Hand-over after the visit to the carton line

The customer packs heavy goods in cartons and stacks them by hand. They want a floor-standing palletizing robot arm with a carton clamp. We plan 60 machines a year.

**Goods**
- Cartons up to 40 kg, 300 to 450 mm across the grip, up to 250 mm high.
- The clamp may leave at most 15 mm between a carton and its neighbour.
- Other grippers will follow: the arm must carry 100 kg, gripper included, on an ISO 9409-1-125-6-M10 tool face.

**Reach**
- Tool centre 850 to 1,850 mm from the machine's turning axis.
- Pallets ride on a raised conveyor, so the clamp's lower edge works from 800 to 2,100 mm above the floor.
- Infeed and both pallets lie within a 220° arc. Cartons go down lengthways or crossways.
- A quarter turn with a full carton may take 1.5 s.

**Site**
- Floor space 1,000 × 1,250 mm; roof beams at 4,000 mm.
- The whole machine is moved in one piece and may weigh 1,500 kg.
- Supply 380 V three-phase, 11.2 kW for the motors; air at 6 bar. The control cabinet stands apart.
- Cardboard dust everywhere. Two shifts; they expect 20,000 hours from the drives.

**Safety**
- A power cut or emergency stop must drop neither arm nor carton.
- No single failure in the lifting drive may let the arm fall.
- If the control fails at full turning speed with 100 kg at full reach, the machine must still stop within its own end limits.

# The design

**What the arm has to do**

The tool needs 1,000 mm of radial and 1,300 mm of vertical travel, always level. The governing loads are 100 kg at full reach, the swing that carries it, and a runaway swing.

**1. A pantograph on two short slides**

A horizontal beam on a column pushes 1,000 mm of beam out behind when it retracts. An arm with motors at its joints needs 100 × 9.81 × 1.85 = 1.8 kN m at the shoulder for the load alone, and both joints must move together for one straight line. A pantograph gives each straight line its own drive, inside the body.

With links of 1,440 and 240 mm the wrist moves six times as far as the reach slide and five times as far as the lift slide. A ratio of four would need 1,300 / 3 = 433 mm of lift. A ratio of eight would raise the payload's pull on the lift from 4.9 to 6.9 kN. I take six, with strokes of 250 and 325 mm. The price is that play at the slides also grows five or six times. Two rods and a triangle at the elbow keep the wrist level.

**2. Height from a plinth and a pedestal**

A 590 mm plinth and an eight-sided pedestal put the shoulder 2,014 mm up. The clamp's edge then travels from 651 to 2,276 mm between the buffers. The plinth spreads the load to eight floor anchors on an 880 × 1,120 mm foot.

**3. One bearing for the waist**

With a slewing ring and pinion, 0.2 mm of play at 200 mm radius becomes 2.1 mm at full reach. I use a hollow cycloidal reducer, ratio 150, whose main bearing carries the whole arm: 20 kN m, against 2.1 kN m from the payload and an estimated 2 kN m from the arm itself. A 2.9 kW servo gives 18.6 × 150 × 0.75 = 2.1 kN m continuously and 5 kN m at peak; the reducer allows 3.1 and 7.8. Cables rise through its 80 mm bore.

**4. A runaway ends in a tube that folds**

Arm, rotor and 100 kg at 120°/s bring an estimated 2.0 kJ. A rubber buffer would throw much of that back into the arm, so a dog under the platform runs into a 40 × 2 mm steel tube. The tube stands the drive's peak, 5,000 / 0.256 = 20 kN. In an overrun it should give way at about 70 kN, then fold at about 45 kN over 52 mm and take 2.3 kJ. It is then renewed.

**5. Two screws, and a second brake on the lift**

- Both slides use 40 × 20 ball screws, size 35 rails and a 2:1 toothed belt. At 1,500 rpm they run at 250 mm/s.
- Lift: the payload pulls 100 × 9.81 × 5 = 4.9 kN. With links and acceleration I estimate 14.1 kN at worst. The 4.4 kW servo gives 14.5 kN, so the margin is thin.
- Reach: a 2.9 kW servo gives 9.5 kN, against an estimated 3.1 kN standing.
- A motor brake is useless once the belt breaks. A 60 N m spring-applied brake therefore sits on the lift screw itself; 14.1 kN × 20 mm / 2π is 45 N m. A switch counts holes in the screw's pulley to detect a failed belt.
- Polyurethane buffers end both strokes. The last 45 mm are for slowing down.

**6. Links sized for stiffness**

- The upper arms are S355 box tube, 110 × 130 × 5 mm. Payload, wrist and forearm, about 175 kg, bend the rear tube with 1.72 kN × 1.09 m = 1.9 kN m, or 23 MPa in bending. Plates inside the tube ends keep the section square when the swing twists the forks.
- The forearm is a welded box of 5 mm plate, 195 mm deep at the elbow. Its back is open for 335 mm from the wrist, so that it can fold over the wrist servo.
- The main pivots turn on 50 mm pins of 42CrMo4 in paired taper roller bearings, with lip seals and grease nipples against the dust.

**7. Wrist and clamp**

A 1 kW servo and a 64:1 planetary reducer turn the tool through 360° at 280°/s, with 190 N m. The wrist is bolted from S235 plates, so the reducer can be changed.

One jaw is fixed and goes next to the stack: 10 mm of steel and 3 mm of rubber. In aluminium it would bend 1,400 × 300³ / (8 × 70,000 × 26,300) = 2.6 mm under its grip and take at least 15.6 mm, more than the gap allows. Steel bends a third as much and adds some 6 kg. Half a degree at the bend would cost another 300 × tan 0.5° = 2.6 mm, so this jaw is trued in the press until its lower edge leans 0 to 1 mm inward. The other jaw is aluminium and slides on the free side. The fixed jaw moves in 50 mm steps, which with the 100 mm stroke gives 270 to 520 mm between pads. At 5 bar the 63 mm cylinder pulls 1,400 N; at a friction of 0.42 that holds 2 × 0.42 × 1,400 = 1,180 N, three times a 40 kg carton. Check valves lock the cylinder when power goes.

**8. A closed body with one slot**

Two formed ABS shells keep most of the dust off slides and belts. Rubber lips close the front of the slot and fold when the arm reaches far and low. Nuts and guide blocks have wipers.

**Making 60 a year**

- Castings would need patterns for many different pieces. Plate is laser-cut, bent and welded instead, then milled where things must fit.
- The bed goes on the mill whole after welding; its strips carry the reach rails.
- Arm forks are bored in line after welding.
- Pins, bosses and sleeves are turned.
- Nine pairs of pieces, counting both shoulder blocks on the reach carriage, are dowelled by reaming through both together. They stay numbered sets.
- Bought: servos, reducers, screws, rails, bearings, belts, brake, cylinder, valve, switches.

**Cables and hose**

One conduit plugs in low on the pedestal. The harness parts again at the platform and at the gripper. From the platform it follows the levelling rods. Six screws, one plug, one hose and one cable tie release the clamp.

**Assembly**

1. Weld plinth and pedestal and bolt them together.
2. Lower in the waist drive with its stop; add turntable, bed and tower.
3. Fit rails, the lift carriage and the reach drive, then the reach carriage and the lift drive. Both drives are built on the bench. Peel shims until the screws run true.
4. Add front arm, rear arm, forearm, wrist and rods.
5. Fit clamp, switches and harnesses; close door and shells.

For service, the shells come off for belts and screws, and a door in the pedestal reaches the waist servo.

**Check against the brief**

| Target | Verdict |
|---|---|
| Volume, 60 a year | process choice suits it; not costed |
| Carton 300–450 wide, 250 high | met: 270–520 mm, with the fixed jaw moved to suit the size, and 282 mm |
| 15 mm gap | not shown: 13 mm on the fixed jaw's side, plus what the jaw bends under its grip, 1,400 × 300³ / (8 × 210,000 × 26,300) = 0.9 mm if the grip spreads evenly, and 1,400 × 150 × 35 × 300 / (210,000 × 26,300) = 0.4 mm from the flange between spacer and blade, makes 14.3 mm with the jaw trued after bending, before the tolerances of plate and rubber. A low carton presses near the lower edge, where the bend nears 1,400 × 300³ / (3 × 210,000 × 26,300) + 0.8 = 3.1 mm, or 16.1 in all. The customer must name the lowest carton, and the grip be lowered or the pad thinned to suit; then to be tested; the sliding jaw needs a free side |
| 40 kg carton | to be tested; grip three times its weight at rest, about twice in the 1.5 s turn |
| 100 kg payload | to be tested; lift margin 3% on an estimate, so the 14.1 kN must first be worked out from the drawn masses; above 14.5 the lift needs gentler acceleration, as the 11.2 kW leave no room for a larger servo |
| Tool face | met: six M10 on a 125 mm pitch circle, centring bore 80 H7 |
| Radius 850–1,850 | met: 760–2,075 within the control's limits, 845–2,075 once the inner buffer is moved |
| Clamp edge 800–2,100 | met: 701–2,226 within the control's limits |
| 220° arc | met: 258° before the end switches |
| Carton lengthways or crossways | met: 360° at the wrist |
| Quarter turn 1.5 s | to be tested; needs about 2.5 kN m of the 5 available if it peaks at 120°/s, more if it peaks lower |
| Floor space | met: 880 × 1,120 mm, about 1,220 with the conduit |
| Roof 4,000 | met: about 3,480 mm |
| Moved in one piece, 1,500 kg | four lifting eyes, used with the shells off; estimated 1,031 kg; a sum over the drawn pieces comes to about 1,180; to be weighed |
| 380 V, 11.2 kW | met: 2.9 + 2.9 + 4.4 + 1.0 kW |
| Air 6 bar | met: the clamp needs 5 |
| 20,000 h | to be tested; lift thrust bearing (59 / 8.4)³ × 10⁶ / 13,700 = 25,000 h at an estimated mean of 8.4 kN and 13,700 turns an hour; the lives of both reducers, the belts and the reach drive are still to be calculated |
| Dust | to be tested |
| Power cut, emergency stop | provided for by brakes and check valves; to be tested |
| No single failure in the lifting drive | missed: a broken belt is covered, but the screw, its nut and its thrust bearing have no second. The lift carriage needs a catch that holds it to the tower without them; its room, and the arm's drop before it grips, have to be worked out |
| Runaway | missed if the drive still pushes at its peak, which adds 20 kN × 52 mm = 1.0 kJ; otherwise 2.3 kJ against 2.0, to be tested. The tube must fold over more than 2.0 kJ / (45 − 20) kN = 80 mm, or 100 if it folds at only 40 kN, so a crush test sets its length; the longer stop costs a few degrees at each end of the swing |

**Weak spots**

- Links can touch once the inner reach buffer is squeezed by 5 mm, so the control keeps each slide 10 mm off its buffers. That fails with the control, so the stop lug must hold this buffer 25 mm further forward, and the end switch must move with it to keep its 45 mm; a radius of 850 mm still keeps the 10 mm.
- Inside 760 mm the gripper can hit the housing; only the control prevents it. The moved buffer meets the slide at 785 mm, and 4 mm of squeeze brings the tool to 760; how far it gives at full speed has to be worked out.
- With the wrist high and close, the arm leans about 960 mm behind the turning axis. The fence must allow for it.
- Spares for the matched sets come without dowel holes and are reamed on site.

The model below still has a lift without its catch, the short tube, and the inner reach buffer in its old place. I won't release the machine until catch, longer tube and moved buffer are in it.

design.py (build123d, millimetres) builds the pieces and their assembly, and ends with product, the parts list, where each made piece names the folder of its shop programs. Part 1 of 5:

FILE: design.py
"""Four-axis pantograph palletizer with a carton clamp.

Pivots: A rear arm on the lift slide, B rear arm and short link, C rear arm and forearm tail,
D front arm and short link on the reach slide, E elbow, F wrist.
"""
import math
from contextlib import contextmanager
from functools import cache

from build123d import *


# ---- Plinth and pedestal
BASE_TURN = -14
PLINTH_W, PLINTH_L, PLINTH_OFFSET = 760, 1000, 100
PLINTH_H = 590
PLINTH_SEAM, PLINTH_SLOT = 110, 80  # from the middle of a long side
PLINTH_WALL, PLINTH_FLANGE, PLINTH_RIB = 4, 10, 8
PLATE = 20
GRINDING = 0.5  # off each face of the plates at the waist reducer and under the brake
TOP_T = PLATE - 2 * GRINDING
SOLE_W, SOLE_L, SOLE_OFFSET = 660, 820, 75
STUDS = [(x, y) for x in (-275, 275) for y in (-275, 340)]
PEDESTAL_W, PEDESTAL_FACE, PEDESTAL_H, PEDESTAL_BEND = 540, 330, 828, 16
PEDESTAL_WALL = 8
WELD_GAP = 0.1
EDGE_BREAK = 0.3  # chamfer on the cut edges that a hand meets
SOLE_Z = PLINTH_H + PLATE
TOP_Z = SOLE_Z + PEDESTAL_H + 2 * TOP_T
TOP_BOLTS = [(a * x, b * y) for x, y in ((240, 152), (152, 240)) for a in (-1, 1) for b in (-1, 1)]
LAMP_Z, CONNECTOR_Z, CONNECTOR_FLANGE = 1292, 740, 90
CONNECTOR_D, CONNECTOR_T, CONNECTOR_PITCH, CONNECTOR_BACK, CONNECTOR_L = 63, 4, 72, 22, 56
DOOR_W, DOOR_H, DOOR_T, DOOR_Z = 280, 520, 3, 1090
DOOR_SCREWS = [(a * (DOOR_W / 2 - 12), b * (DOOR_H / 2 - 20)) for a in (-1, 1) for b in (-1, 0, 1)]

# ---- Waist
RING_OD, RING_H, RING_STEP, RING_PCD, RING_BOLTS = 450, 40, 6, 412, 12  # the flange of the reducer, whose main bearing is the only bearing of this axis
TURNTABLE_D, TURNTABLE_H = 360, 39
TURNTABLE_Z = TOP_Z + RING_STEP + RING_H
SKIM = 1  # depth of the seats milled in the frame
DECK = TURNTABLE_Z + TURNTABLE_H + PLATE - SKIM
REDUCER_PILOT, REDUCER_BODY, REDUCER_NECK, REDUCER_H, REDUCER_OFFSET = 370, 75, 105, 219, 150
REDUCER_SEAT = REDUCER_PILOT + 0.15
OUTPUT_D, OUTPUT_PCD, OUTPUT_BOLTS, OUTPUT_PILOT, CABLE_BORE = 340, 240, 12, 100, 80
WAIST_STOP, WAIST_RUN_OUT, WAIST_RATIO = 165, 36, 150  # degrees to the stop, and from an end switch to it
STOP_R, STOP_W, STOP_H, STOP_ARC, STOP_GROOVE, STOP_FLOOR, STOP_PLACES = 256, 58, 57, 27, 26, 13, 4  # the arc is in degrees each way
CRUSH_D, CRUSH_WALL, CRUSH_L, CRUSH_Y, CRUSH_CAP_D, CRUSH_CAP_T = 40, 2, 76, 252, 48, 6
CAM_R, CAM_T = 226, 5
DOG_ANGLE, DOG_H, DOG_BLADE, DOG_FOOT, DOG_HALF, DOG_BACK, DOG_ROW = -90, 57, 20, 20, 75, 211, 226

# ---- Pantograph
ARM, SHORT = 1200, 240
ARM_ANGLE, FOREARM_ANGLE = 51, -68.5
TRACK_X, SHOULDER_Z = -280, 2014
REACH_MIN, REACH_MAX, LIFT_MIN, LIFT_MAX = 130, 380, -160, 165  # D ahead of A, A above D
FRONT_CRANK_L, FRONT_CRANK_ANGLE = 200, 25
REAR_CRANK_L, REAR_CRANK_ANGLE = 170, 150
TUBE_DEPTH, TUBE_WIDTH, TUBE_CORNER = 110, 130, 10
TUBE_WALL, TUBE_SETBACK, REAR_TUBE_START = 5, 165, 350
TUBE_PLATE_T, TUBE_VENT, MITRE_INSET, BULKHEAD_INSET = 5, 6, 10, 5  # the plates inside the tubes
RELIEF_S, RELIEF_R, RELIEF_DEPTH = 100, 70, 20  # the long cheeks pass over the reach screw's foot unit
CHEEK_R, CHEEK_T, FRONT_CHEEK, TOP_CHEEK, LONG_CHEEK = 58, 20, 300, 230, (600, 505)
FORK = TUBE_WIDTH / 2 + CHEEK_T
FOREARM_W, FOREARM_R, FOREARM_HUMP, FOREARM_BEND = 116, 60, ((-110, 135), (150, 135)), 40
FOREARM_WALL, FOREARM_RIBS = 5, (-85, 110)
FOREARM_POCKET = 335  # the back is open so far from the wrist, and takes in the wrist servo when the arm folds, right onto both slides' buffers
BOSS_D, BOSS_HALF, LINK_T = 98, 63, 12
PIN_D, PIN_STEP, BEARING_OD, BEARING_W, BEARING_SEAT, SEAL_W = 50, 60, 80, 20, 34, 7  # bearing 32010
CAP_D, CAP_T, CAP_PCD = 90, 12, 75
PIN_SHIM = 2  # peeled or packed under each cap until the links lie in one plane
CAP_FACE = FORK + PIN_SHIM
CAP_TOP = CAP_FACE + CAP_T
NIPPLE_D, NIPPLE_SINK, GREASE_D, GREASE_Z, CAP_NIPPLE = 10, 8, 4, 31.5, (0, 22)  # grease nipples M10 x 1
SEAL_LAND = 48
SEAL_LEAD_D, SEAL_LEAD_L = 57, 4  # the cone that leads a pin or sleeve in under its seal's lip
PLAY = 0.04
CONE_FACE = BEARING_SEAT + BEARING_W
SLEEVE_END, LOCKNUT_T = FORK + 2, 14  # locknut KMK10
CRANK_T, HUB_START, HUB_L, HUB_D, BUSH_OD = 20, FORK + 5, 40, 90, 68
HUB_PLAY = 0.6  # at each end of the elbow bush
ELBOW_END = HUB_START + HUB_L + HUB_PLAY + 5.1
CRANK_FACE = HUB_START + CRANK_T
ROD_D, ROD_WALL, ROD_PIN, BALL_W, SPACER_T = 40, 3, 20, 25, 4
PLUG_START, PLUG_END = 48, 130
ROD_NUT_FLATS, ROD_NUT_T = 27, 10  # a small hexagon, whose corners pass the cranks however it comes tight
ROD_Y = CRANK_FACE + SPACER_T + BALL_W / 2
CUP_FACE = 2 * ROD_Y - CRANK_FACE
BLOCK_T, BLOCK_H, BLOCK_BOLT, BLOCK_PCD, JOURNAL_D, JOURNAL_OD, JOURNAL_W = 28, 70, 60, 84, 40, 68, 19  # bearing 32008
BLOCK_DOWEL, CUP_SHIM = 18, 1  # each cap bears on its cup; the shim between cap and block is peeled from 2 until the pair has 0.05 of preload
BLOCK_OUT, ANCHOR_OUT = CUP_FACE - CUP_SHIM, CUP_FACE + CRANK_T
COVER_W, ANCHOR_DOWELS = 86, [(-38, -53), (38, -53)]  # the dowels take the levelling moment, 680 N m at most, at 110 MPa
DOWEL, SMALL_DOWEL, HARD_DOWEL = (10, 12), (8, 8), (12, 18)  # diameter, and depth in the piece that holds it
HARD_DOWEL_L, HARD_DOWEL_SOCKET = 32, 16  # blind holes in dog and anchor keep these pins in

BOSS_SEAT, BLOCK_SEAT, JOURNAL_SEAT = 79.97, 67.97, 40.015  # N7, N7 and m5

# ---- Slides and frame
RAIL_Y, GUIDE_H, GUIDE_STEP, RAIL_SEAT, CARRIAGE_T = 140, 55, 60, 2, 25
RAIL_35 = dict(w=34, h=29, pitch=80, screw=8, sink=12, height=GUIDE_H, gap=7.5, block=(112, 70), holes=(50, 50), deep=12)
RAIL_20 = dict(w=20, h=17.5, pitch=60, screw=5, sink=8.5, height=30, gap=4.6, block=(92.2, 44), holes=(50, 32), deep=7)
RAIL_SEAT_W, GUIDE_SEAT_W = RAIL_35["w"] + 0.1, RAIL_35["block"][1] + 0.2
REACH_RAIL, REACH_RAIL_X = 520, -13
LIFT_RAIL, LIFT_RAIL_Z = 580, 2007  # the lower rod leans back over the top of a lift rail
SCREW_D, SCREW_LEAD, SCREW_DROP, SCREW_SHOULDER = 40, 20, 52, 32
REACH_THREAD, LIFT_THREAD, REACH_NUT, LIFT_NUT, REACH_NUT_L, LIFT_NUT_L = 382, 572, 88, 40, 88, 108
NUT_D, NUT_PCD, NUT_ANGLES = 63, 78, (15, 45, 135, 165, 195, 225, 315, 345)  # ball nut 40 x 20, DIN 69051
NUT_HOUSING_W, NUT_HOUSING_L, NUT_HOUSING_BACK = 94, 76, 36
NUT_HOUSING_SCREWS = [(x, s) for x in (-39, 39) for s in (30, 47, 64)]
THRUST_BLOCK, THRUST_BLOCK_L = 15, 52
FIXED_PILOT, FIXED_RECESS, FIXED_BORE, FIXED_PCD = 100, 6, 62, 80  # thrust bearing unit 30 x 100 x 38
FOOT_CENTRE, FOOT_BOLT, FOOT_W = 51, 51, 140  # foot bearing unit BF30
SHIM = 2  # under each nut housing and foot unit; peeled from 3 until the screw runs parallel to its rails within 0.03
FOOT_H = FOOT_CENTRE + SHIM - SKIM
FOOT_SEAT, NUT_SEAT, NUT_SEAT_DEPTH = (FOOT_W + 24, 36), (NUT_HOUSING_L + 0.1, NUT_HOUSING_W + 24), 6
REACH_NUT_DROP, LIFT_NUT_DROP = SCREW_DROP + NUT_SEAT_DEPTH - SHIM, SCREW_DROP - SHIM
BUFFER_D, BUFFER_H, BUFFER_OFFSET, LUG_T, LUG_SETBACK = 40, 30, 20.5, 25, 14
CARRIAGE_REAR, CARRIAGE_FRONT, CARRIAGE_HALF, LIFT_HALF, LIFT_ARM = -108, 125, 180, 108, 92
CARRIAGE_Z = SHOULDER_Z - BLOCK_H - CARRIAGE_T
GUIDE_GAP = GUIDE_H - 2 * RAIL_SEAT  # rails and blocks both lie in milled seats
BED_Z = CARRIAGE_Z - GUIDE_GAP - PLATE
BED_REAR = TRACK_X + REACH_MIN + CARRIAGE_REAR - BUFFER_H + LUG_SETBACK
BED_FRONT = TRACK_X + REACH_MAX + CARRIAGE_FRONT + BUFFER_H
REACH_SCREW_Z = CARRIAGE_Z - SCREW_DROP
FLOOR_Z, FLOOR_T, FLOOR_REAR = REACH_SCREW_Z - FOOT_H, 15, -190
WEB_Y, WEB_T, SIDE_Y, SIDE_T, STRIP_W = 158, 15, 235, 15, 76
LIFT_CARRIAGE_X = TRACK_X - LIFT_ARM - CARRIAGE_T
BACK_X = LIFT_CARRIAGE_X - GUIDE_GAP - PLATE
BACK_Z = SHOULDER_Z + LIFT_MIN - LIFT_HALF - BUFFER_H
HEAD_Z = SHOULDER_Z + LIFT_MAX + LIFT_HALF + BUFFER_H
LIFT_SCREW_X, LIFT_SCREW_Y = TRACK_X - LIFT_ARM + SCREW_DROP, FOOT_H - SIDE_Y
BUFFER_RISE = PLATE + GUIDE_GAP + BUFFER_OFFSET
REACH_FOOT_X, LIFT_FOOT_Z = (end - SCREW_SHOULDER - thread - 8 for end, thread in ((BED_FRONT, REACH_THREAD), (HEAD_Z, LIFT_THREAD)))
WEB_REAR, CROSS_WALL_H, CROSS_WALL_RELIEF, SWITCH_GAP = -238, 90, 40, 1.2
RUN_OUT = 45  # a nut housing covers its end switch from so far before the buffer; a slide stops from full speed in 40
REACH_SWITCHES = [TRACK_X + s for s in (REACH_MIN + REACH_NUT - NUT_HOUSING_L + RUN_OUT, 250, REACH_MAX + REACH_NUT - RUN_OUT)]
LIFT_SWITCHES = [SHOULDER_Z + s for s in (LIFT_MIN + LIFT_NUT - NUT_HOUSING_L + RUN_OUT, -20, LIFT_MAX + LIFT_NUT - RUN_OUT)]
PULLEY_SWITCH, PULLEY_HOLES = (0, -58), 6  # counts the holes of the lift screw's pulley
SIDE_FOOT_SCREWS, SIDE_FOOT_DOWELS, CROSS_WALL_SCREWS = (-275, -230, -160, -85), (-195,), (52, 78)
BACK_SCREWS, BACK_DOWELS, LIFT_STOP_SCREWS = range(30, 571, 135), (95, 505), (20, 55, 90)
PIN_WINDOW_D, PIN_WINDOW_Z = 130, 2050
# With its shells off, the robot hangs from four eyes above and round its centre of mass: two ears of the reach motor plate, the open side, and an eye bolt in the lift motor plate.
# Loose, the frame hangs by its windows, the arms by their bores, the plinth by eye nuts on its studs, and pedestal, waist drive and turntable by eye bolts in their M16 threads.
EYE_D, SIDE_EYE, EYE_BOLT_AT, EAR_Y, EAR_Z, EAR_HALF = 32, (-217, 2278), (-125, -130), 258, 118, 36
PLATFORM = [(215, 90), (115, 255), (-298, 255), (-370, 60)]
BELT_PITCH, BELT_TEETH, BELT_W, BELT_Z, SCREW_TEETH, MOTOR_TEETH = 8, 112, 30, 60, 56, 28  # HTD 8M
PULLEY_SEAT = BELT_Z - BELT_W / 2 - 2  # each screw's pulley is pushed home against this shoulder
LIFT_BELT_ANGLE = -104
GUARD_T, GUARD_SCREWS, REACH_PLATE_TOP, LIFT_PLATE_EDGE = 3, [(-102, 0), (102, 0)], 94, 80
BRAKE_Z, BRAKE_PLATE_T, BRAKE_PCD, BRAKE_POST_R = 100, 12 - 2 * GRINDING, 145, 96
POST_SPIGOT, POST_SEAT = 14, 5  # the brake's posts are piloted in both plates
BIG_SERVO = dict(side=180, flange=18, pilot=114.3, pcd=200, hole=13.5, shaft=35, out=79, key=10)
SMALL_SERVO = dict(side=100, flange=12, pilot=95, pcd=115, hole=9, shaft=19, out=40, key=6)
# Sockets of the servos: root on the case, the way the plug comes out, size.
SOCKETS_29 = [((0, -107, -130), (-1, 0, 0), 23), ((0, -107, -190), (-1, 0, 0), 17)]
SOCKETS_44 = [((35, -107, -150), (0, 0, -1), 23), ((-25, -107, -165), (0, 0, -1), 17)]
SOCKETS_10 = [((18, -63, -27), (-1, -0.7, 0), 17), ((18, -63, -67), (-1, -0.7, 0), 17)]
SOCKET_L = 30
BOARD_L, BOARD_W, BOARD_T, BOARD_X, BOARD_Z, STANDOFF = 130, 56, 1.6, -165, 1700, 8
BOARD_HOLES = [(a * (BOARD_L / 2 - 5), b * (BOARD_W / 2 - 5)) for a in (-1, 1) for b in (-1, 1)]

# ---- Housing: each facet by three points (x, distance from the seam, z); 3 degrees of draft toward the seam
SHELL_HALF, SHELL_EDGE, SHELL_DRAFT, SHELL_FRONT, SEAM = 410, 16, 3, 388, 1
SHELL_WALL = 3.5  # the mean wall from a 6 mm sheet that is clamped 120 outside the rim
POST_REACH = SHELL_FRONT - BED_FRONT - PLATE
SHELL_REAR = BACK_X - POST_REACH
BELT_LINE, BROW, CROWN, CROWN_RISE, NOSE_HALF = 1765, 2050, 2598, 15, 340
LEAN = NOSE_HALF * math.tan(math.radians(SHELL_DRAFT))
NOSE_TOP, NOSE_LOW, CHIN = (SHELL_FRONT - LEAN, NOSE_HALF, BROW), (SHELL_FRONT - LEAN, NOSE_HALF, BELT_LINE), (235, NOSE_HALF, 1592)
FLANK = [(x, SHELL_HALF, z) for x, z in ((208, BELT_LINE), (208, BROW), (-135, 2415), (-338, 2415), (-408, 1950), (-408, BELT_LINE))]
KNEE, PEAK = (15, 240, 2507), (-175, 275, CROWN)
FACETS = [
    (FLANK[0], FLANK[1], FLANK[2]),
    (NOSE_TOP, NOSE_LOW, (SHELL_FRONT, 0, BELT_LINE)),
    (FLANK[0], FLANK[1], NOSE_LOW),
    (NOSE_TOP, (SHELL_FRONT, 0, BROW + 6), KNEE),
    (FLANK[1], FLANK[2], NOSE_TOP),
    (NOSE_TOP, KNEE, (-45, 335, 2490)),
    (KNEE, PEAK, (PEAK[0], 0, CROWN + CROWN_RISE)),
    (PEAK, (-390, PEAK[1], CROWN), (PEAK[0], 0, CROWN + CROWN_RISE)),
    (FLANK[2], FLANK[3], PEAK),
    (FLANK[2], KNEE, PEAK),
    (FLANK[3], FLANK[4], (-538, 280, 1950)),
    (FLANK[4], FLANK[5], (-538, 280, 1950)),
    ((SHELL_REAR, 0, BELT_LINE), (SHELL_REAR, 0, BROW), (SHELL_REAR + LEAN, NOSE_HALF, BROW)),
    ((SHELL_REAR, 0, 2330), (SHELL_REAR + LEAN, NOSE_HALF, 2330), (-487, 0, CROWN)),
    (CHIN, (-370, NOSE_HALF, 1600), (CHIN[0], 0, DECK - 6)),
    (NOSE_LOW, (SHELL_FRONT, 0, BELT_LINE - 7), CHIN),
    (FLANK[0], FLANK[5], (100, 350, CHIN[2])),
    (FLANK[0], NOSE_LOW, CHIN),
    (FLANK[5], (-538, 280, BELT_LINE), (-375, 350, CHIN[2])),
    ((SHELL_REAR, 0, 1740), (SHELL_REAR + LEAN, NOSE_HALF, 1745), (-510, 0, DECK)),
]
SHELL_Z = 1900
SLOT = [(400, 96), (372, 96), (340, 158), (-600, 158)]
SLOT_FRONT_Z, LIP_T, LIP_LAP = 1980, 2, 18  # clears the front arm at its lowest; a rubber lip closes the wall up to the brow
SLOT_REAR = [(SHELL_Z, 200), (2360, 200), (2260, 85)]  # the rear wall under the slot
FRONT_POSTS = [(45, 1782), (45, 1950)]
REAR_POSTS = [(45, 1800), (190, 1800), (190, 2150)]
STAY_Y, STAY_W, STAY_T, STAY_BEND, STAY_FLANGE, STAY_L, STAY_HOLE, STAY_SCREWS = 182, 30, 5, 6, 34, 370, 12, (295, 355)
POST_D, SHELL_WASHER_T = 20, 3

# ---- Wrist, from F
WRIST_OFFSET, WRIST_NOSE, WRIST_TOP, WRIST_BOTTOM, WRIST_FLOOR_T, NOSE_T, WRIST_LIP = 135, 205, 65, -100, 25, 15, 95
GEAR_SIDE, GEAR_H, GEAR_PILOT, GEAR_PCD, GEAR_OUT, GEAR_OUT_PCD, WRIST_RATIO = 120, 150, 100, 130, 35, 63, 64
NOSE_SCREWS = range(-68, 49, 29)
WRIST_HEEL = (-10, -58, 25)
FLOOR_SCREWS, FLOOR_TAIL = [WRIST_OFFSET + s for s in (-88, -60, -32, 32, 60)], 98
FLOOR_DOWELS = (-46, 46)
LID_SCREWS = [85, 135]
LUG_SCREWS, LUG_DOWELS = ([(168, z) for z in row] for row in ((-28, -4, 20), (-50, 44)))
TOOL_D, TOOL_T, TOOL_HUB_D, TOOL_HUB, TOOL_PCD, TOOL_PILOT, TOOL_RECESS = 160, 14, 96, 14, 125, 80, 8  # ISO 9409-1-125-6-M10, centring bore 80 H7

# ---- Gripper, from the tool flange; x points from the fixed jaw, which goes next to the stack, to the sliding one
GRIPPER_TURN = -14
BEAM, BEAM_L, GRIPPER_W, ADAPTER_L, END_T = 50, 500, 310, 230, 15
BEAM_Y, BEAM_Z = (GRIPPER_W - BEAM) / 2, -PLATE - BEAM
JAW_T, JAW_BEND, JAW_DROP, JAW_FLANGE, JAW_MOUNT, PAD_T = 10, 16, 300, 115, 80, 3
JAW_Z = BEAM_Z - RAIL_20["height"]
FIXED_JAW_X, CARTON = -214, 420
JAW_SETTINGS = range(-1, 3)  # the fixed jaw moves by the pitch of its screws: with the stroke, 270 to 520 between the pads
JAW_BEVEL, JAW_BEVEL_ANGLE, PAD_L, PAD_SETBACK = 5, 30, 240, 14  # the blades' lead-in runs on over the pads' edges
SLIDING_JAW_X = FIXED_JAW_X + CARTON + 2 * (JAW_T + PAD_T)
JAW_RAIL, JAW_RAIL_X = 210, 145
CYLINDER_X, CYLINDER_Z, STROKE, STROKE_OUT, MOUNT_T = -78, -60, 100, 50, 15
CYLINDER_BORE, CYLINDER_SIDE, CYLINDER_L, CYLINDER_TG, CYLINDER_CAP = 63, 75.5, 49 + STROKE, 56.5, 16.5  # ISO 21287
PISTON_ROD, PISTON_SHOULDER, PISTON_STUD, PISTON_NUT_T = 16, 8, 22, 6  # M12 x 1.25
COUPLER_D, COUPLER_L = 32, 42
COUPLER_Z = PISTON_SHOULDER + STROKE_OUT + PISTON_NUT_T
PULL_X = CYLINDER_X + COUPLER_Z + COUPLER_L + PISTON_NUT_T
ADAPTER_SCREWS = [(x, y) for x in (-90, 90) for y in (-BEAM_Y, BEAM_Y)]
VALVE_Y, VALVE_SCREWS = -50, (-30, 70)

# ---- Where the harness is tied
TIE_BARS, PILLAR_L, SHORT_PILLAR_L = [(21, 635), (-145, 950), (-145, 1230)], 60, 30
DECK_BORE, FRAME_EARTH, EARTH_NUT_H, EARTH_RING_T = 76, (-90, 1640), 5.2, 1
DECK_TIES, ARM_SOCKET_AT = [(-48, 0), (-25, 222), (68, -200)], (85, 206)
SIDE_TIES = [(-105, 1765), (-250, 1765), (-385, 1880), (-385, 2130)]
BED_TIE, ANCHOR_TIE, TRIANGLE_TIE, WRIST_TIE = (-10, -143), (-124, -25), (0, 88), (186, 12)
GRIPPER_TIE, SPLITTER_X, SPLITTER_SCREWS = -60, 152, (-22, 10)

# ---- Metric screws: pitch, clearance hole, head, hexagon key, counterbore
METRIC = {3: (0.5, 3.4, 5.5, 2.5, 6.5), 4: (0.7, 4.5, 7, 3, 8), 5: (0.8, 5.5, 8.5, 4, 9.5), 6: (1, 6.6, 10, 5, 11), 8: (1.25, 9, 13, 6, 14),
          10: (1.5, 11, 16, 8, 17.5), 12: (1.75, 13.5, 18, 10, 20), 16: (2, 17.5, 24, 14, 26), 20: (2.5, 22, 30, 17, 33)}
X, Y, Z = Vector(1, 0, 0), Vector(0, 1, 0), Vector(0, 0, 1)
LOW, HIGH = (Align.CENTER, Align.CENTER, Align.MIN), (Align.CENTER, Align.CENTER, Align.MAX)
CUT = Mode.SUBTRACT
CENTRE = [(0, 0)]


def polar(r, angle):
    return r * math.cos(math.radians(angle)), r * math.sin(math.radians(angle))


def lean(r, angle):
    """A step in the arm's plane."""
    x, z = polar(r, angle)
    return Vector(x, 0, z)


def circle(pcd, count, start=0):
    return [polar(pcd / 2, start + 360 * k / count) for k in range(count)]


def corners(w, h, x=0, y=0):
    return [(x + a * w / 2, y + b * h / 2) for a in (-1, 1) for b in (-1, 1)]


def both_sides(half):
    return half + [(x, -y) for x, y in reversed(half)]


def on_deck(points):
    """Points given by their height above the floor, as heights above the platform."""
    return [(x, z - DECK) for x, z in points]


def face(origin, out=Z, x=None):
    """A place whose z points out of the work."""
    out = Vector(out)
    return Plane(origin, x_dir=x or (Y if abs(out.X) > 0.9 else X), z_dir=out).location


def level(z):
    return Pos(0, 0, z)


def under(z):
    return face((0, 0, z), -Z)


def point(at, *p):
    return (at * Pos(*p)).position


def way(at, v=Z):
    return point(at, *v) - at.position


def belt_centres():
    r1, r2 = (n * BELT_PITCH / math.tau for n in (SCREW_TEETH, MOTOR_TEETH))
    c = BELT_TEETH * BELT_PITCH / 3
    for _ in range(20):
        a = math.asin((r1 - r2) / c)
        c = (BELT_TEETH * BELT_PITCH - r1 * (math.pi + 2 * a) - r2 * (math.pi - 2 * a)) / (2 * math.cos(a))
    return c


A_TO_D = lean(SHORT, ARM_ANGLE) + lean(SHORT, FOREARM_ANGLE)
A = Vector(TRACK_X, 0, SHOULDER_Z - A_TO_D.Z)
B, C, D = A + lean(SHORT, ARM_ANGLE), A + lean(ARM + SHORT, ARM_ANGLE), A + A_TO_D
E = D + lean(ARM, ARM_ANGLE)
F = E + lean(ARM, FOREARM_ANGLE)
FRONT_CRANK, REAR_CRANK = polar(FRONT_CRANK_L, FRONT_CRANK_ANGLE), polar(REAR_CRANK_L, REAR_CRANK_ANGLE)
BELT_CENTRES = belt_centres()
FRAME_BOLTS = [polar(150, a + b) for a in (0, 180) for b in (-45, -15, 15, 45)]
FRAME_DOWELS = circle(300, 2, 90)
FIXED_SCREWS = circle(FIXED_PCD, 8, 22.5)
BRAKE_POSTS = [polar(BRAKE_POST_R, a) for a in (90, 180, LIFT_BELT_ANGLE)]
GUIDE_SCREWS = [p for x, y in corners(2 * GUIDE_STEP, 2 * RAIL_Y) for p in corners(*RAIL_35["holes"], x, y)]
STRIP_SCREWS, FLOOR_END_SCREWS = (-18, 18), (-100, 100)
HEAD_SIDE_SCREWS, HEAD_BACK_SCREWS, HEAD_DOWELS = (-122, -70, 70, 112), (-20, 68), (-96, 91)
REACH_PLATE_SCREWS = ([(y + s, BED_Z + PLATE / 2 - REACH_SCREW_Z) for y in (-RAIL_Y, RAIL_Y) for s in STRIP_SCREWS]
                      + [(y, -FOOT_H - FLOOR_T / 2) for y in FLOOR_END_SCREWS])
LIFT_PLATE_SCREWS = [(-FOOT_H - SIDE_T / 2, s) for s in HEAD_SIDE_SCREWS] + [(s, LIFT_SCREW_X - BACK_X - PLATE / 2) for s in HEAD_BACK_SCREWS]
REACH_PLATE_DOWELS = [(y, BED_Z + PLATE / 2 - REACH_SCREW_Z) for y in (-RAIL_Y, RAIL_Y)]
LIFT_PLATE_DOWELS = [(-FOOT_H - SIDE_T / 2, s) for s in HEAD_DOWELS]
REACH_BUFFER, LIFT_BUFFER = (-78, SCREW_DROP + CARRIAGE_T / 2), (58, SCREW_DROP + CARRIAGE_T - BUFFER_OFFSET)


# ---- Features, used inside BuildPart
def outline(points, radius=0):
    with BuildSketch(mode=Mode.PRIVATE) as sketch:
        turning = sum(a[0] * b[1] - a[1] * b[0] for a, b in zip(points, points[1:] + points[:1]))
        Polygon(*(points if turning > 0 else points[::-1]), align=None)
        if radius:
            fillet(sketch.vertices(), radius)
    return sketch.sketch


def panel(w, h, radius, x=0, y=0):
    with BuildSketch(mode=Mode.PRIVATE) as sketch:
        with Locations((x, y)):
            RectangleRounded(w, h, radius)
    return sketch.sketch


def tangents(rounds):
    """For rounds (x, y, r), anticlockwise: the angle of the outward normal of the tangent from each to the next."""
    return [math.degrees(math.atan2(b[1] - a[1], b[0] - a[0]) - math.acos((a[2] - b[2]) / math.dist(a[:2], b[:2]))) for a, b in zip(rounds, rounds[1:] + rounds[:1])]


def rim(round_, angle):
    return Vector(round_[:2]) + Vector(polar(round_[2], angle))


def wrapped(rounds):
    """The outline of a band drawn tight round rounds (x, y, r), anticlockwise."""
    normals, edges = tangents(rounds), []
    for k, here in enumerate(rounds):
        start, end = normals[k - 1], normals[k]
        edges.append(Edge.make_three_point_arc(rim(here, start), rim(here, start + (end - start) % 360 / 2), rim(here, end)))
        edges.append(Edge.make_line(rim(here, end), rim(rounds[(k + 1) % len(rounds)], end)))
    return Face(Wire(edges))


def disc(d, z0, z1, at=(0, 0), mode=Mode.ADD):
    with Locations((*at, min(z0, z1))):
        Cylinder(d / 2, abs(z1 - z0), align=LOW, mode=mode)


def slab(x0, x1, y0, y1, z0, z1, mode=Mode.ADD):
    with Locations(((x0 + x1) / 2, (y0 + y1) / 2, (z0 + z1) / 2)):
        Box(abs(x1 - x0), abs(y1 - y0), abs(z1 - z0), mode=mode)


def stub(at, d, length):
    with Locations(at):
        Cylinder(d / 2, length, align=LOW)


def hexagon(flats, z0, z1, mode=Mode.ADD):
    extrude(level(z0) * outline(circle(flats / math.cos(math.pi / 6), 6)), z1 - z0, mode=mode)


def spin(profile, mode=Mode.ADD):
    """Revolves a profile of (diameter, z) about z."""
    revolve(Plane.XZ * outline([(d / 2, z) for d, z in profile]), Axis.Z, mode=mode)


def drill(at, points, d, depth):
    with Locations(*[at * Pos(*p) for p in points]):
        Cylinder(d / 2, depth, align=HIGH, mode=CUT)


def clear(at, points, m, depth):
    drill(at, points, METRIC[m][1], depth)


def sink(at, points, m, depth, head=None):
    """Clearance holes, counterbored for cap screws."""
    clear(at, points, m, depth)
    drill(at, points, METRIC[m][4], head or m + 1)


def tap(at, points, m, depth):
    """Blind tapped holes, drilled three pitches deeper."""
    pitch = METRIC[m][0]
    drill(at, points, m, depth)
    drill(at, points, round(m - pitch + 0.01, 1), depth + 3 * pitch)


def dowel_holes(at, points, dowel):
    """Blind holes, reamed H7."""
    d, depth = dowel
    drill(at, points, d, depth + 3)


def seat(d, z0, z1, at=(0, 0), lead=1):
    """A fitted bore with a lead-in at its top."""
    disc(d, z0, z1, at, CUT)
    with Locations((*at, z1)):
        Cone(d / 2, d / 2 + lead, lead, align=HIGH, mode=CUT)


def recess(d, depth, lead=1):
    """A fitted recess in the underside, with a lead-in."""
    disc(d, 0, depth, mode=CUT)
    Cone(d / 2 + lead, d / 2, lead, align=LOW, mode=CUT)


def leg_places(legs, t):
    """Where each leg (length, bend angle, inner radius) of a folded strip starts; bends go up, toward +z."""
    at, places = Location(), []
    for length, angle, radius in legs:
        places.append(at)
        at = at * Pos(length, 0, radius + t) * Rot(0, -angle, 0) * Pos(0, 0, -radius - t)
    return places


def fold(legs, t, width):
    for at, (length, angle, radius) in zip(leg_places(legs, t), legs):
        section = Plane.YZ * outline([(0, 0), (width, 0), (width, t), (0, t)])
        extrude(at * section, length, dir=way(at, X))
        if angle:
            revolve(at * Pos(length, 0) * section, Axis(point(at, length, 0, radius + t), way(at, -Y)), angle)


def setback(angle, outer_radius):
    return outer_radius * math.tan(math.radians(angle / 2))


def rail_holes(rail, length):
    count = int((length - 18) // rail["pitch"]) + 1
    return [(k - (count - 1) / 2) * rail["pitch"] for k in range(count)]


# ---- Plinth
PLINTH_WALL_H = PLINTH_H - PLATE - PLINTH_FLANGE
PLINTH_CORNER = 6 + PLINTH_WALL
PLINTH_HALF = PLINTH_L / 2 - PLINTH_CORNER - WELD_GAP / 2
PLINTH_LEGS = [(PLINTH_HALF + PLINTH_SEAM, 90, 6), (PLINTH_W - 2 * PLINTH_CORNER, 90, 6), (PLINTH_HALF - PLINTH_SEAM, 0, 0)]
FLANGE_TOOLING, SOLE_TOOLING = corners(PLINTH_W - 32, 800), corners(480, 240)  # hold the plates for chamfering; inside plinth and pedestal


def make_plinth_flange():
    with BuildPart() as part:
        extrude(panel(PLINTH_W + 120, PLINTH_L + 120, 30), PLINTH_FLANGE)
        extrude(panel(PLINTH_W - 60, PLINTH_L - 60, 30), PLINTH_FLANGE, mode=CUT)
        clear(level(PLINTH_FLANGE), corners(PLINTH_W + 60, 900) + corners(PLINTH_W + 60, 300), 16, PLINTH_FLANGE)  # floor anchors
        clear(level(PLINTH_FLANGE), FLANGE_TOOLING, 8, PLINTH_FLANGE)
    return part.part


def make_plinth_wall():
    with BuildPart() as part:
        fold(PLINTH_LEGS, PLINTH_WALL, PLINTH_WALL_H)
        extrude(panel(18, 100, 8, PLINTH_SEAM - PLINTH_SLOT, 62), PLINTH_WALL, mode=CUT)
    return part.part


def make_plinth_rib():
    half = PLINTH_W / 2 - PLINTH_WALL
    with BuildPart() as part:
        slab(-half, half, 0, PLINTH_WALL_H, 0, PLINTH_RIB)
        extrude(panel(2 * half - 160, PLINTH_WALL_H - 160, 60, 0, PLINTH_WALL_H / 2 - 30), PLINTH_RIB, mode=CUT)
    return part.part


def make_plinth_top():
    with BuildPart() as part:
        extrude(panel(PLINTH_W, PLINTH_L, PLINTH_CORNER, 0, PLINTH_OFFSET), PLATE)
        extrude(panel(440, 440, 60), PLATE, mode=CUT)
        drill(level(PLATE), STUDS, 20, PLATE)
        clear(level(PLATE), SOLE_TOOLING, 8, PLATE)
    return part.part


# ---- Pedestal
BEVEL = (PEDESTAL_W - PEDESTAL_FACE) / math.sqrt(2)
BEVEL_SETBACK = setback(45, PEDESTAL_BEND + PEDESTAL_WALL)
HALF_BEVEL = BEVEL / 2 - BEVEL_SETBACK - WELD_GAP / 2
PEDESTAL_LEGS = [(HALF_BEVEL, 45, PEDESTAL_BEND), *[(w - 2 * BEVEL_SETBACK, 45, PEDESTAL_BEND) for w in (PEDESTAL_FACE, BEVEL, PEDESTAL_FACE)], (HALF_BEVEL, 0, 0)]
CONNECTOR_SCREWS = corners(CONNECTOR_PITCH, CONNECTOR_PITCH)


def octagon(grow):
    a, b = PEDESTAL_W / 2 + grow, PEDESTAL_FACE / 2 + setback(45, grow)
    return outline(both_sides([(a, b), (b, a), (-b, a), (-a, b)]), PEDESTAL_BEND + PEDESTAL_WALL + grow)


def wall_face(leg, z):
    """The outside of a pedestal wall, in the middle of one face, z above the floor."""
    return leg_places(PEDESTAL_LEGS, PEDESTAL_WALL)[leg] * face((PEDESTAL_LEGS[leg][0] / 2, SOLE_Z + PEDESTAL_H - z, 0), -Z)


def make_sole_plate():
    with BuildPart() as part:
        extrude(panel(SOLE_W, SOLE_L, 12, 0, SOLE_OFFSET), PLATE)
        extrude(panel(420, 420, 110), PLATE, mode=CUT)
        clear(level(PLATE), STUDS, 20, PLATE)
        clear(level(PLATE), SOLE_TOOLING, 8, PLATE)
    return part.part


def make_pedestal_front():
    with BuildPart() as part:
        fold(PEDESTAL_LEGS, PEDESTAL_WALL, PEDESTAL_H)
        for leg in (1, 3):
            drill(wall_face(leg, LAMP_Z), CENTRE, 22.5, PEDESTAL_WALL)  # for a 22 mm lamp, IEC 60947-5-1
        drill(wall_face(1, CONNECTOR_Z), CENTRE, CONNECTOR_D + 0.5, PEDESTAL_WALL)
        drill(wall_face(1, CONNECTOR_Z), CONNECTOR_SCREWS, 6, PEDESTAL_WALL)
    return part.part


def make_pedestal_rear():
    with BuildPart() as part:
        fold(PEDESTAL_LEGS, PEDESTAL_WALL, PEDESTAL_H)
        extrude(wall_face(1, DOOR_Z) * panel(DOOR_W - 50, DOOR_H - 50, 30), -PEDESTAL_WALL, mode=CUT)
        drill(wall_face(1, DOOR_Z), DOOR_SCREWS, 6, PEDESTAL_WALL)
    return part.part


def make_service_door():
    with BuildPart() as part:
        extrude(panel(DOOR_W, DOOR_H, 15), DOOR_T)
        clear(level(DOOR_T), DOOR_SCREWS, 6, DOOR_T)
        for y in (-200, -180, -160, 160, 180, 200):  # vents for the waist servo
            extrude(panel(140, 7, 3, 0, y), DOOR_T, mode=CUT)
    return part.part


def make_pedestal_flange():
    with BuildPart() as part:
        extrude(octagon(0), TOP_T)
        disc(PEDESTAL_W - 30, 0, TOP_T, mode=CUT)
        drill(level(TOP_T), TOP_BOLTS, 16, TOP_T)
    return part.part


WAIST_SWITCHES = [polar(CAM_R, DOG_ANGLE + a) for a in (WAIST_STOP - WAIST_RUN_OUT + STOP_ARC - 180, -90, 180 - STOP_ARC + WAIST_RUN_OUT - WAIST_STOP)]  # end, home, end
STOP_BOLTS, STOP_DOWELS = ([polar(STOP_R, 90 + side * a) for side in (-1, 1) for a in angles] for angles in ((13.5, 23.5), (18.5,)))
TOP_RIM = 6
TOP_TOOLING, TURNTABLE_TOOLING = circle(RING_PCD, 4), circle(200, 4, 45)


def make_top_plate():
    top = level(TOP_T)
    with BuildPart() as part:
        extrude(octagon(TOP_RIM), TOP_T)
        seat(REDUCER_SEAT, 0, TOP_T)
        clear(top, TOP_BOLTS, 16, TOP_T)
        drill(top, circle(RING_PCD, RING_BOLTS, 15), 16, TOP_T)
        for k in range(STOP_PLACES):  # a second stop, reamed through the holes of another side, narrows the swing, and its cam trips the same switches
            drill(top * Rot(0, 0, 360 * k / STOP_PLACES), STOP_BOLTS + STOP_DOWELS, 12, TOP_T)
        clear(top, TOP_TOOLING, 8, TOP_T)
    return part.part


# ---- Waist
# The dog runs along the stop's groove into a steel tube. The tube stands the drive's peak torque, 20 kN here. From about 70 kN it folds, at 45 kN over 52,
# and so takes 2.3 kJ; arm, rotor and 100 kg at full reach and speed bring 2.0 kJ.
# One snug M5 keeps the tube in its gap; both are renewed after an overrun.
CRUSH_HALF = CRUSH_L / 2 + CRUSH_CAP_T
CRUSH_AXIS = face((0, CRUSH_Y, STOP_FLOOR + CRUSH_CAP_D / 2), X)
CRUSH_SPIGOT = CRUSH_D - 2 * CRUSH_WALL - 0.2
CRUSH_CAP = [(0, -CRUSH_CAP_T), (CRUSH_CAP_D, -CRUSH_CAP_T), (CRUSH_CAP_D, 0), (CRUSH_SPIGOT, 0), (CRUSH_SPIGOT, 6), (CRUSH_SPIGOT - 2, 7), (0, 7)]
STOP_GAP = CRUSH_HALF + 0.2
CAM_SCREWS, CAM_SINK = [polar(CAM_R + 9, 90 + a) for a in (-24, -17, 17, 24)], 9.2
# The dog's flanks lie flat on the tube's caps at the ends of the swing.
DOG_TIP = [(x, y) for y, x in both_sides([(-r, (r * math.sin(math.radians(WAIST_STOP)) - CRUSH_HALF) / math.cos(math.radians(WAIST_STOP)))
                                          for r in (STOP_R - DOG_BLADE / 2, STOP_R + DOG_BLADE / 2)])]
DOG_BOLTS, DOG_DOWELS = ([(-x, -DOG_ROW), (x, -DOG_ROW)] for x in (40, 61))


def stop_arc(r0, r1, z0, z1, mode=Mode.ADD):
    """A length of ring about the waist axis."""
    revolve(Rot(0, 0, 90 - STOP_ARC) * (Plane.XZ * outline([(r0, z0), (r1, z0), (r1, z1), (r0, z1)])), Axis.Z, 2 * STOP_ARC, mode=mode)


def make_waist_stop():
    with BuildPart() as part:
        stop_arc(STOP_R - STOP_W / 2, STOP_R + STOP_W / 2, 0, STOP_H)
        split(bisect_by=Plane.XZ.offset(-PEDESTAL_W / 2 - TOP_RIM))
        stop_arc(STOP_R - STOP_GROOVE / 2, STOP_R + STOP_GROOVE / 2, STOP_FLOOR, STOP_H, CUT)
        slab(-STOP_GAP, STOP_GAP, 0, PEDESTAL_W, STOP_FLOOR, STOP_H, CUT)
        clear(level(STOP_FLOOR), STOP_BOLTS, 12, STOP_FLOOR)
        drill(level(STOP_FLOOR), STOP_DOWELS, HARD_DOWEL[0], STOP_FLOOR)
        drill(level(STOP_FLOOR), [(0, CRUSH_Y)], 5, STOP_FLOOR)
        tap(level(STOP_H), CAM_SCREWS, 4, 10)
    return part.part


def make_waist_cam():  # keeps an end switch covered from the start of its run-out to the end of the tube's fold
    with BuildPart() as part:
        stop_arc(CAM_R - 10, STOP_R - STOP_GROOVE / 2, 0, CAM_T)
        split(bisect_by=Plane.XZ.offset(-CAM_R - 9))  # room for the folds
        with Locations(*[(*p, CAM_T) for p in CAM_SCREWS]):
            CounterSinkHole(METRIC[4][1] / 2, CAM_SINK / 2, counter_sink_angle=90)
    return part.part


def make_crush_tube():
    with BuildPart() as part:
        Cylinder(CRUSH_D / 2, CRUSH_L)
        Cylinder(CRUSH_D / 2 - CRUSH_WALL, CRUSH_L, mode=CUT)
        clear(face((0, CRUSH_D / 2, 0), Y), CENTRE, 5, CRUSH_D)
    return part.part


def make_crush_cap():
    with BuildPart() as part:
        spin(CRUSH_CAP)
    return part.part


def make_waist_dog():  # takes the 70 kN that start the tube's fold at 290 MPa
    with BuildPart() as part:
        slab(-DOG_HALF, DOG_HALF, -STOP_R - DOG_BLADE / 2, -DOG_BACK, -DOG_FOOT, 0)
        extrude(outline(DOG_TIP), -DOG_H)
        drill(level(0), DOG_BOLTS, 12, DOG_FOOT)
        drill(level(0), DOG_DOWELS, HARD_DOWEL[0], HARD_DOWEL_SOCKET)
    return part.part


def make_turntable():
    top = level(TURNTABLE_H)
    with BuildPart() as part:
        disc(TURNTABLE_D, 0, TURNTABLE_H)
        seat(OUTPUT_PILOT, 0, TURNTABLE_H)
        sink(top, circle(OUTPUT_PCD, OUTPUT_BOLTS), 16, TURNTABLE_H)
        dowel_holes(top, FRAME_DOWELS, DOWEL)
        drill(top, FRAME_BOLTS, 16, TURNTABLE_H)
        clear(top, TURNTABLE_TOOLING, 8, TURNTABLE_H)
    return part.part


SIDE_OUTLINE = on_deck([(-290, DECK - SKIM), (-70, DECK - SKIM), (-70, 1740), (-175, 1950), (-175, HEAD_Z), (BACK_X, HEAD_Z), (BACK_X, 1700), (-290, 1620)])
SIDE_THROATS, SIDE_THROAT_R = [SIDE_OUTLINE[3], SIDE_OUTLINE[7]], 50
SIDE_SEAT, SIDE_SEAT_W = (-330, -58), 26
TOWER_SCREWS, TOWER_DOWELS = ([(x, side * (SIDE_Y + SIDE_T / 2)) for side in (-1, 1) for x in row] for row in (SIDE_FOOT_SCREWS, SIDE_FOOT_DOWELS))
SIDE_BACK_SCREWS, SIDE_BACK_DOWELS = (on_deck([(BACK_X + PLATE / 2, BACK_Z + s) for s in row]) for row in (BACK_SCREWS, BACK_DOWELS))
SIDE_WALL_SCREWS = [(WEB_REAR - SIDE_T / 2, s) for s in CROSS_WALL_SCREWS]
FLOOR_TOOLING = corners(380, 240, 30)
REACH_FOOT_SEAT, LIFT_FOOT_SEAT = panel(*FOOT_SEAT[::-1], 10, REACH_FOOT_X), panel(*FOOT_SEAT, 10, LIFT_SCREW_X, LIFT_FOOT_Z - DECK)


def make_platform():
    top = level(PLATE)
    with BuildPart() as part:
        extrude(outline(both_sides(PLATFORM), 15), PLATE)
        disc(DECK_BORE, 0, PLATE, mode=CUT)
        disc(TURNTABLE_D + 6, 0, SKIM, mode=CUT)
        for side in (-1, 1):
            extrude(top * panel(SIDE_SEAT[1] - SIDE_SEAT[0], SIDE_SEAT_W, 10, sum(SIDE_SEAT) / 2, side * (SIDE_Y + SIDE_SEAT_W / 2)), -SKIM, mode=CUT)
        clear(top, FRAME_BOLTS, 16, PLATE)
        clear(top, DOG_BOLTS, 12, PLATE)
        clear(top, TURNTABLE_TOOLING, 8, PLATE)
        drill(top, DOG_DOWELS + WAIST_SWITCHES, 12, PLATE)
        sink(under(0), TOWER_SCREWS, 8, PLATE)
        drill(top, FRAME_DOWELS, DOWEL[0], PLATE)
        drill(top, TOWER_DOWELS, SMALL_DOWEL[0], PLATE)
        drill(top, DECK_TIES, 8, PLATE)
        tap(top * Pos(*ARM_SOCKET_AT), ARM_SOCKET_SCREWS, 6, 10)
    return part.part


def tower_side():
    foot = face((0, -SKIM, SIDE_T / 2), -Y)
    with BuildSketch(mode=Mode.PRIVATE) as plate:
        add(outline(SIDE_OUTLINE))
        fillet([v for v in plate.vertices() if (round(v.X), round(v.Y)) in SIDE_THROATS], SIDE_THROAT_R)
    extrude(plate.sketch, SIDE_T)
    clear(level(SIDE_T), SIDE_BACK_SCREWS + SIDE_WALL_SCREWS, 8, SIDE_T)
    drill(level(SIDE_T), SIDE_BACK_DOWELS, SMALL_DOWEL[0], SIDE_T)
    tap(foot, [(x, 0) for x in SIDE_FOOT_SCREWS], 8, 18)
    dowel_holes(foot, [(x, 0) for x in SIDE_FOOT_DOWELS], SMALL_DOWEL)

def make_drive_side():
    top, head = level(SIDE_T), face((LIFT_SCREW_X, HEAD_Z - DECK, SIDE_T / 2), Y)
    with BuildPart() as part:
        tower_side()
        extrude(panel(70, 400, 30, -245, 2020 - DECK), SIDE_T, mode=CUT)
        extrude(LIFT_FOOT_SEAT, SKIM, mode=CUT)
        drill(top, on_deck([(LIFT_SCREW_X + s, LIFT_FOOT_Z) for s in (-FOOT_BOLT, FOOT_BOLT)]), 12, SIDE_T)
        drill(top, on_deck([(LIFT_SCREW_X, z) for z in LIFT_SWITCHES]), 12, SIDE_T)
        drill(top, on_deck(SIDE_TIES), 8, SIDE_T)
        drill(top, on_deck([FRAME_EARTH]), 6, SIDE_T)
        drill(top, on_deck([(BOARD_X + x, BOARD_Z + z) for x, z in BOARD_HOLES]), 3, SIDE_T)
        tap(head, [(-s, 0) for s in HEAD_SIDE_SCREWS], 8, 18)
        dowel_holes(head, [(-s, 0) for s in HEAD_DOWELS], SMALL_DOWEL)
    return part.part


def make_open_side():
    with BuildPart() as part:
        tower_side()
        drill(level(SIDE_T), on_deck([(TRACK_X, PIN_WINDOW_Z)]), PIN_WINDOW_D, SIDE_T)  # pin A goes in here
        drill(level(SIDE_T), on_deck([SIDE_EYE]), EYE_D, SIDE_T)
    return part.part


def make_back_plate():  # the notch lets the rear arm lean back
    high, notch = HEAD_Z - BACK_Z, 2030 - BACK_Z
    with BuildPart() as part:
        slab(-SIDE_Y, SIDE_Y, 0, high, 0, PLATE)
        extrude(panel(200, 2 * (high - notch), 30, 0, high), PLATE, mode=CUT)
        extrude(panel(170, 130, 30, 0, 185), PLATE, mode=CUT)
        clear(level(PLATE), post_feet(REAR_POSTS, BACK_Z), 8, PLATE)
        clear(level(PLATE), [(0, s) for s in LIFT_STOP_SCREWS], 12, PLATE)
        for side in (-1, 1):
            edge = face((side * SIDE_Y, 0, PLATE / 2), side * X)
            tap(edge, [(s, 0) for s in BACK_SCREWS], 8, 18)
            dowel_holes(edge, [(s, 0) for s in BACK_DOWELS], SMALL_DOWEL)
            tap(BACK.inverse() * stay_foot(side), [(s, 0) for s in STAY_SCREWS], 6, 14)
        for y in (-RAIL_Y, RAIL_Y):
            slab(y - RAIL_SEAT_W / 2, y + RAIL_SEAT_W / 2, 0, high, PLATE - RAIL_SEAT, PLATE, CUT)
            drill(level(PLATE), [(y, LIFT_RAIL_Z - BACK_Z + s) for s in rail_holes(RAIL_35, LIFT_RAIL)], 8, PLATE)
        tap(face((LIFT_SCREW_Y, high, PLATE / 2), Y), [(s, 0) for s in HEAD_BACK_SCREWS], 8, 18)
    return part.part


WEB_OUTLINE = on_deck([(WEB_REAR, DECK), (155, DECK), (155, 1620), (BED_FRONT - 1, 1760), (BED_FRONT - 1, BED_Z), (BED_REAR + 8, BED_Z), (WEB_REAR, 1760)])
WEB_THROAT, WEB_THROAT_R = WEB_OUTLINE[2], 80


def make_bed_web():
    with BuildPart() as part:
        with BuildSketch() as plate:
            add(outline(WEB_OUTLINE))
            fillet([v for v in plate.vertices() if (round(v.X), round(v.Y)) == WEB_THROAT], WEB_THROAT_R)
        extrude(amount=WEB_T)
        extrude(outline(on_deck([(-170, 1615), (110, 1615), (150, 1680), (150, 1790), (-170, 1790)]), 25), WEB_T, mode=CUT)
    return part.part


def make_cross_wall():  # leads the lift slide's pull from the sides into the bed
    with BuildPart() as part:
        slab(-SIDE_Y, SIDE_Y, 0, CROSS_WALL_H, 0, SIDE_T)
        for side in (-1, 1):
            slab(side * (SIDE_Y - 4), side * SIDE_Y, 0, CROSS_WALL_RELIEF, 0, SIDE_T, CUT)  # the cutter stays off the platform
            tap(face((side * SIDE_Y, 0, SIDE_T / 2), side * X), [(s, 0) for s in CROSS_WALL_SCREWS], 8, 18)
    return part.part


def make_bed_strip():
    with BuildPart() as part:
        slab(BED_REAR, BED_FRONT, -STRIP_W / 2 + 4, STRIP_W / 2 - 4, 0, PLATE)
        slab(BED_REAR, BED_FRONT, -RAIL_SEAT_W / 2, RAIL_SEAT_W / 2, PLATE - RAIL_SEAT, PLATE, CUT)
        drill(level(PLATE), [(REACH_RAIL_X + s, 0) for s in rail_holes(RAIL_35, REACH_RAIL)], 8, PLATE)
        tap(face((BED_FRONT, 0, PLATE / 2), X), [(s, 0) for s in STRIP_SCREWS], 8, 18)
        dowel_holes(face((BED_FRONT, 0, PLATE / 2), X), CENTRE, SMALL_DOWEL)
    return part.part


def make_bed_floor():
    top = level(FLOOR_T)
    with BuildPart() as part:
        slab(FLOOR_REAR, BED_FRONT, -WEB_Y, WEB_Y, 0, FLOOR_T)
        for y in (-82, 82):  # a driver reaches the frame's bolts through these
            extrude(panel(250, 95, 20, 0, y), FLOOR_T, mode=CUT)
        drill(top, [p for p in FRAME_BOLTS if abs(p[1]) < 50], 19, FLOOR_T)
        extrude(top * REACH_FOOT_SEAT, -SKIM, mode=CUT)
        drill(top, [(REACH_FOOT_X, s) for s in (-FOOT_BOLT, FOOT_BOLT)], 12, FLOOR_T)
        drill(top, [(x, 0) for x in REACH_SWITCHES], 12, FLOOR_T)
        drill(top, [BED_TIE], 8, FLOOR_T)
        clear(top, FLOOR_TOOLING, 8, FLOOR_T)
        tap(face((BED_FRONT, 0, FLOOR_T / 2), X), [(s, 0) for s in FLOOR_END_SCREWS], 8, 18)
    return part.part


STOP_FACE = face((LUG_SETBACK, BUFFER_RISE, LUG_T / 2), -X)
LIFT_STOP_FACE = face((GUIDE_GAP + CARRIAGE_T / 2, 0, LUG_T / 2), Y)


def make_stop_lug():  # takes 30 kN, twice the reach drive's peak force, at 280 MPa
    ledge, top = PLATE - 2 * RAIL_SEAT, BUFFER_RISE + BUFFER_D / 2
    with BuildPart() as part:
        extrude(outline([(0, 0), (0, ledge), (LUG_SETBACK, ledge), (LUG_SETBACK, top), (38, top), (66, ledge), (66, -25), (30, -55), (0, -55), (-75, -12), (-75, 0)]), LUG_T)
        tap(STOP_FACE, CENTRE, 8, 13)
    return part.part


def make_lift_stop():  # takes 40 kN, twice the lift drive's peak force, at 130 MPa
    with BuildPart() as part:
        extrude(outline([(0, -45), (45, -45), (85, -25), (85, 0), (38, 0), (38, 105), (0, 105)]), LUG_T)
        tap(LIFT_STOP_FACE, CENTRE, 8, 13)
        tap(face((0, 0, LUG_T / 2), -X), [(s, 0) for s in LIFT_STOP_SCREWS], 12, 19)
    return part.part


REACH_GUARD, LIFT_GUARD = face((0, REACH_PLATE_TOP, PLATE / 2), Y, -X), face((LIFT_PLATE_EDGE, -75, PLATE / 2), X)


def drive_holes(angle, screws, pins, buffer):
    """Seat of the screw's fixed bearing, and slots in which the servo slides to tension the belt."""
    top, (x, y), (dx, dy) = level(PLATE), polar(BELT_CENTRES, angle), polar(4, angle)
    disc(FIXED_BORE, 0, PLATE, mode=CUT)
    recess(FIXED_PILOT, FIXED_RECESS)
    drill(top, FIXED_SCREWS, 8, PLATE)
    drill(top, pins, SMALL_DOWEL[0], PLATE)
    for (u, v), r in [((0, 0), 58), *[(p, 7.25) for p in circle(BIG_SERVO["pcd"], 4, 45)]]:
        extrude(wrapped([(x + u - dx, y + v - dy, r), (x + u + dx, y + v + dy, r)]), PLATE, mode=CUT)
    clear(top, screws, 8, PLATE)
    drill(top, [buffer], 8, PLATE)


def make_reach_motor_plate():
    ear = [(EAR_Y + EAR_HALF, EAR_Z + EAR_HALF), (EAR_Y - EAR_HALF, EAR_Z + EAR_HALF), (EAR_Y - EAR_HALF, REACH_PLATE_TOP)]
    with BuildPart() as part:
        extrude(outline([(-176, -40), (-110, -104), (110, -104), (180, -94), (375, -94), (375, REACH_PLATE_TOP), *ear, *[(-x, y) for x, y in reversed(ear)],
                         (-EAR_Y - EAR_HALF, EAR_Z - EAR_HALF)], 20), PLATE)
        drill(level(PLATE), [(-EAR_Y, EAR_Z), (EAR_Y, EAR_Z)], EYE_D, PLATE)
        tap(REACH_GUARD, GUARD_SCREWS, 6, 12)
        drive_holes(0, REACH_PLATE_SCREWS, REACH_PLATE_DOWELS, REACH_BUFFER)
        clear(level(PLATE), post_feet(FRONT_POSTS, REACH_SCREW_Z), 8, PLATE)
    return part.part


def make_lift_motor_plate():
    with BuildPart() as part:
        extrude(outline([(LIFT_PLATE_EDGE, 147), (-45, 147), (-74, 124), (-116, 10), (-162, -172), (-162, -367), (28, -367), (LIFT_PLATE_EDGE, -180)], 12), PLATE)
        tap(LIFT_GUARD, GUARD_SCREWS, 6, 12)
        drive_holes(LIFT_BELT_ANGLE, LIFT_PLATE_SCREWS, LIFT_PLATE_DOWELS, LIFT_BUFFER)
        drill(level(PLATE), [PULLEY_SWITCH], 12, PLATE)
        drill(level(PLATE), BRAKE_POSTS, 8, PLATE)
        drill(level(PLATE), BRAKE_POSTS, POST_SPIGOT, POST_SEAT)
        drill(level(PLATE), [EYE_BOLT_AT], 16, PLATE)
    return part.part


def make_reach_belt_guard():  # roofs the belt under the housing's slot
    with BuildPart() as part:
        extrude(outline([(-200, -PLATE / 2), (200, -PLATE / 2), (200, 104), (0, 114), (-200, 104)], 6), GUARD_T)
        clear(level(GUARD_T), GUARD_SCREWS, 6, GUARD_T)
    return part.part


def make_lift_belt_guard():  # stands between the belt and the housing's slot
    with BuildPart() as part:
        extrude(panel(440, BRAKE_Z - 4, 6, 0, (BRAKE_Z - PLATE) / 2 - 2), GUARD_T)
        clear(level(GUARD_T), GUARD_SCREWS, 6, GUARD_T)
    return part.part


POST_HALF = (BRAKE_Z - PLATE) / 2
POST_TIP = POST_HALF + POST_SEAT - 1
BRAKE_POST = both_sides([(20, POST_HALF - 0.5), (19, POST_HALF), (POST_SPIGOT - PLAY, POST_HALF), (POST_SPIGOT - PLAY, POST_TIP - 0.5), (POST_SPIGOT - 1, POST_TIP), (9, POST_TIP)])


def make_brake_post():
    with BuildPart() as part:
        spin(BRAKE_POST)
    return part.part


def make_brake_plate():  # its top is the brake's second friction face: ground flat and left bare
    with BuildPart() as part:
        extrude(wrapped([(0, 0, 84), *[(*p, 18) for p in BRAKE_POSTS]]), BRAKE_PLATE_T)
        disc(50, 0, BRAKE_PLATE_T, mode=CUT)
        clear(level(BRAKE_PLATE_T), BRAKE_POSTS, 8, BRAKE_PLATE_T)
        drill(level(POST_SEAT), BRAKE_POSTS, POST_SPIGOT, POST_SEAT)
        drill(level(BRAKE_PLATE_T), circle(BRAKE_PCD, 3, 35), 8, BRAKE_PLATE_T)
    return part.part


NUT_SCREWS = [polar(NUT_PCD / 2, a) for a in NUT_ANGLES]
NUT_HOUSING_FEET = {"Reach": face((0, REACH_NUT_DROP, 0), Y), "Lift": face((0, LIFT_NUT_DROP, 0), Y)}
NUT_HOUSING_TOP = face((0, -NUT_HOUSING_BACK, 0), -Y, -X)


def nut_housing(drop):
    slab(-NUT_HOUSING_W / 2, NUT_HOUSING_W / 2, -NUT_HOUSING_BACK, drop, -NUT_HOUSING_L, 0)
    seat(NUT_D, -NUT_HOUSING_L, 0)
    disc(NUT_D + 1, -NUT_HOUSING_L, -NUT_HOUSING_L / 2, mode=CUT)
    tap(level(0), NUT_SCREWS, 8, 14)
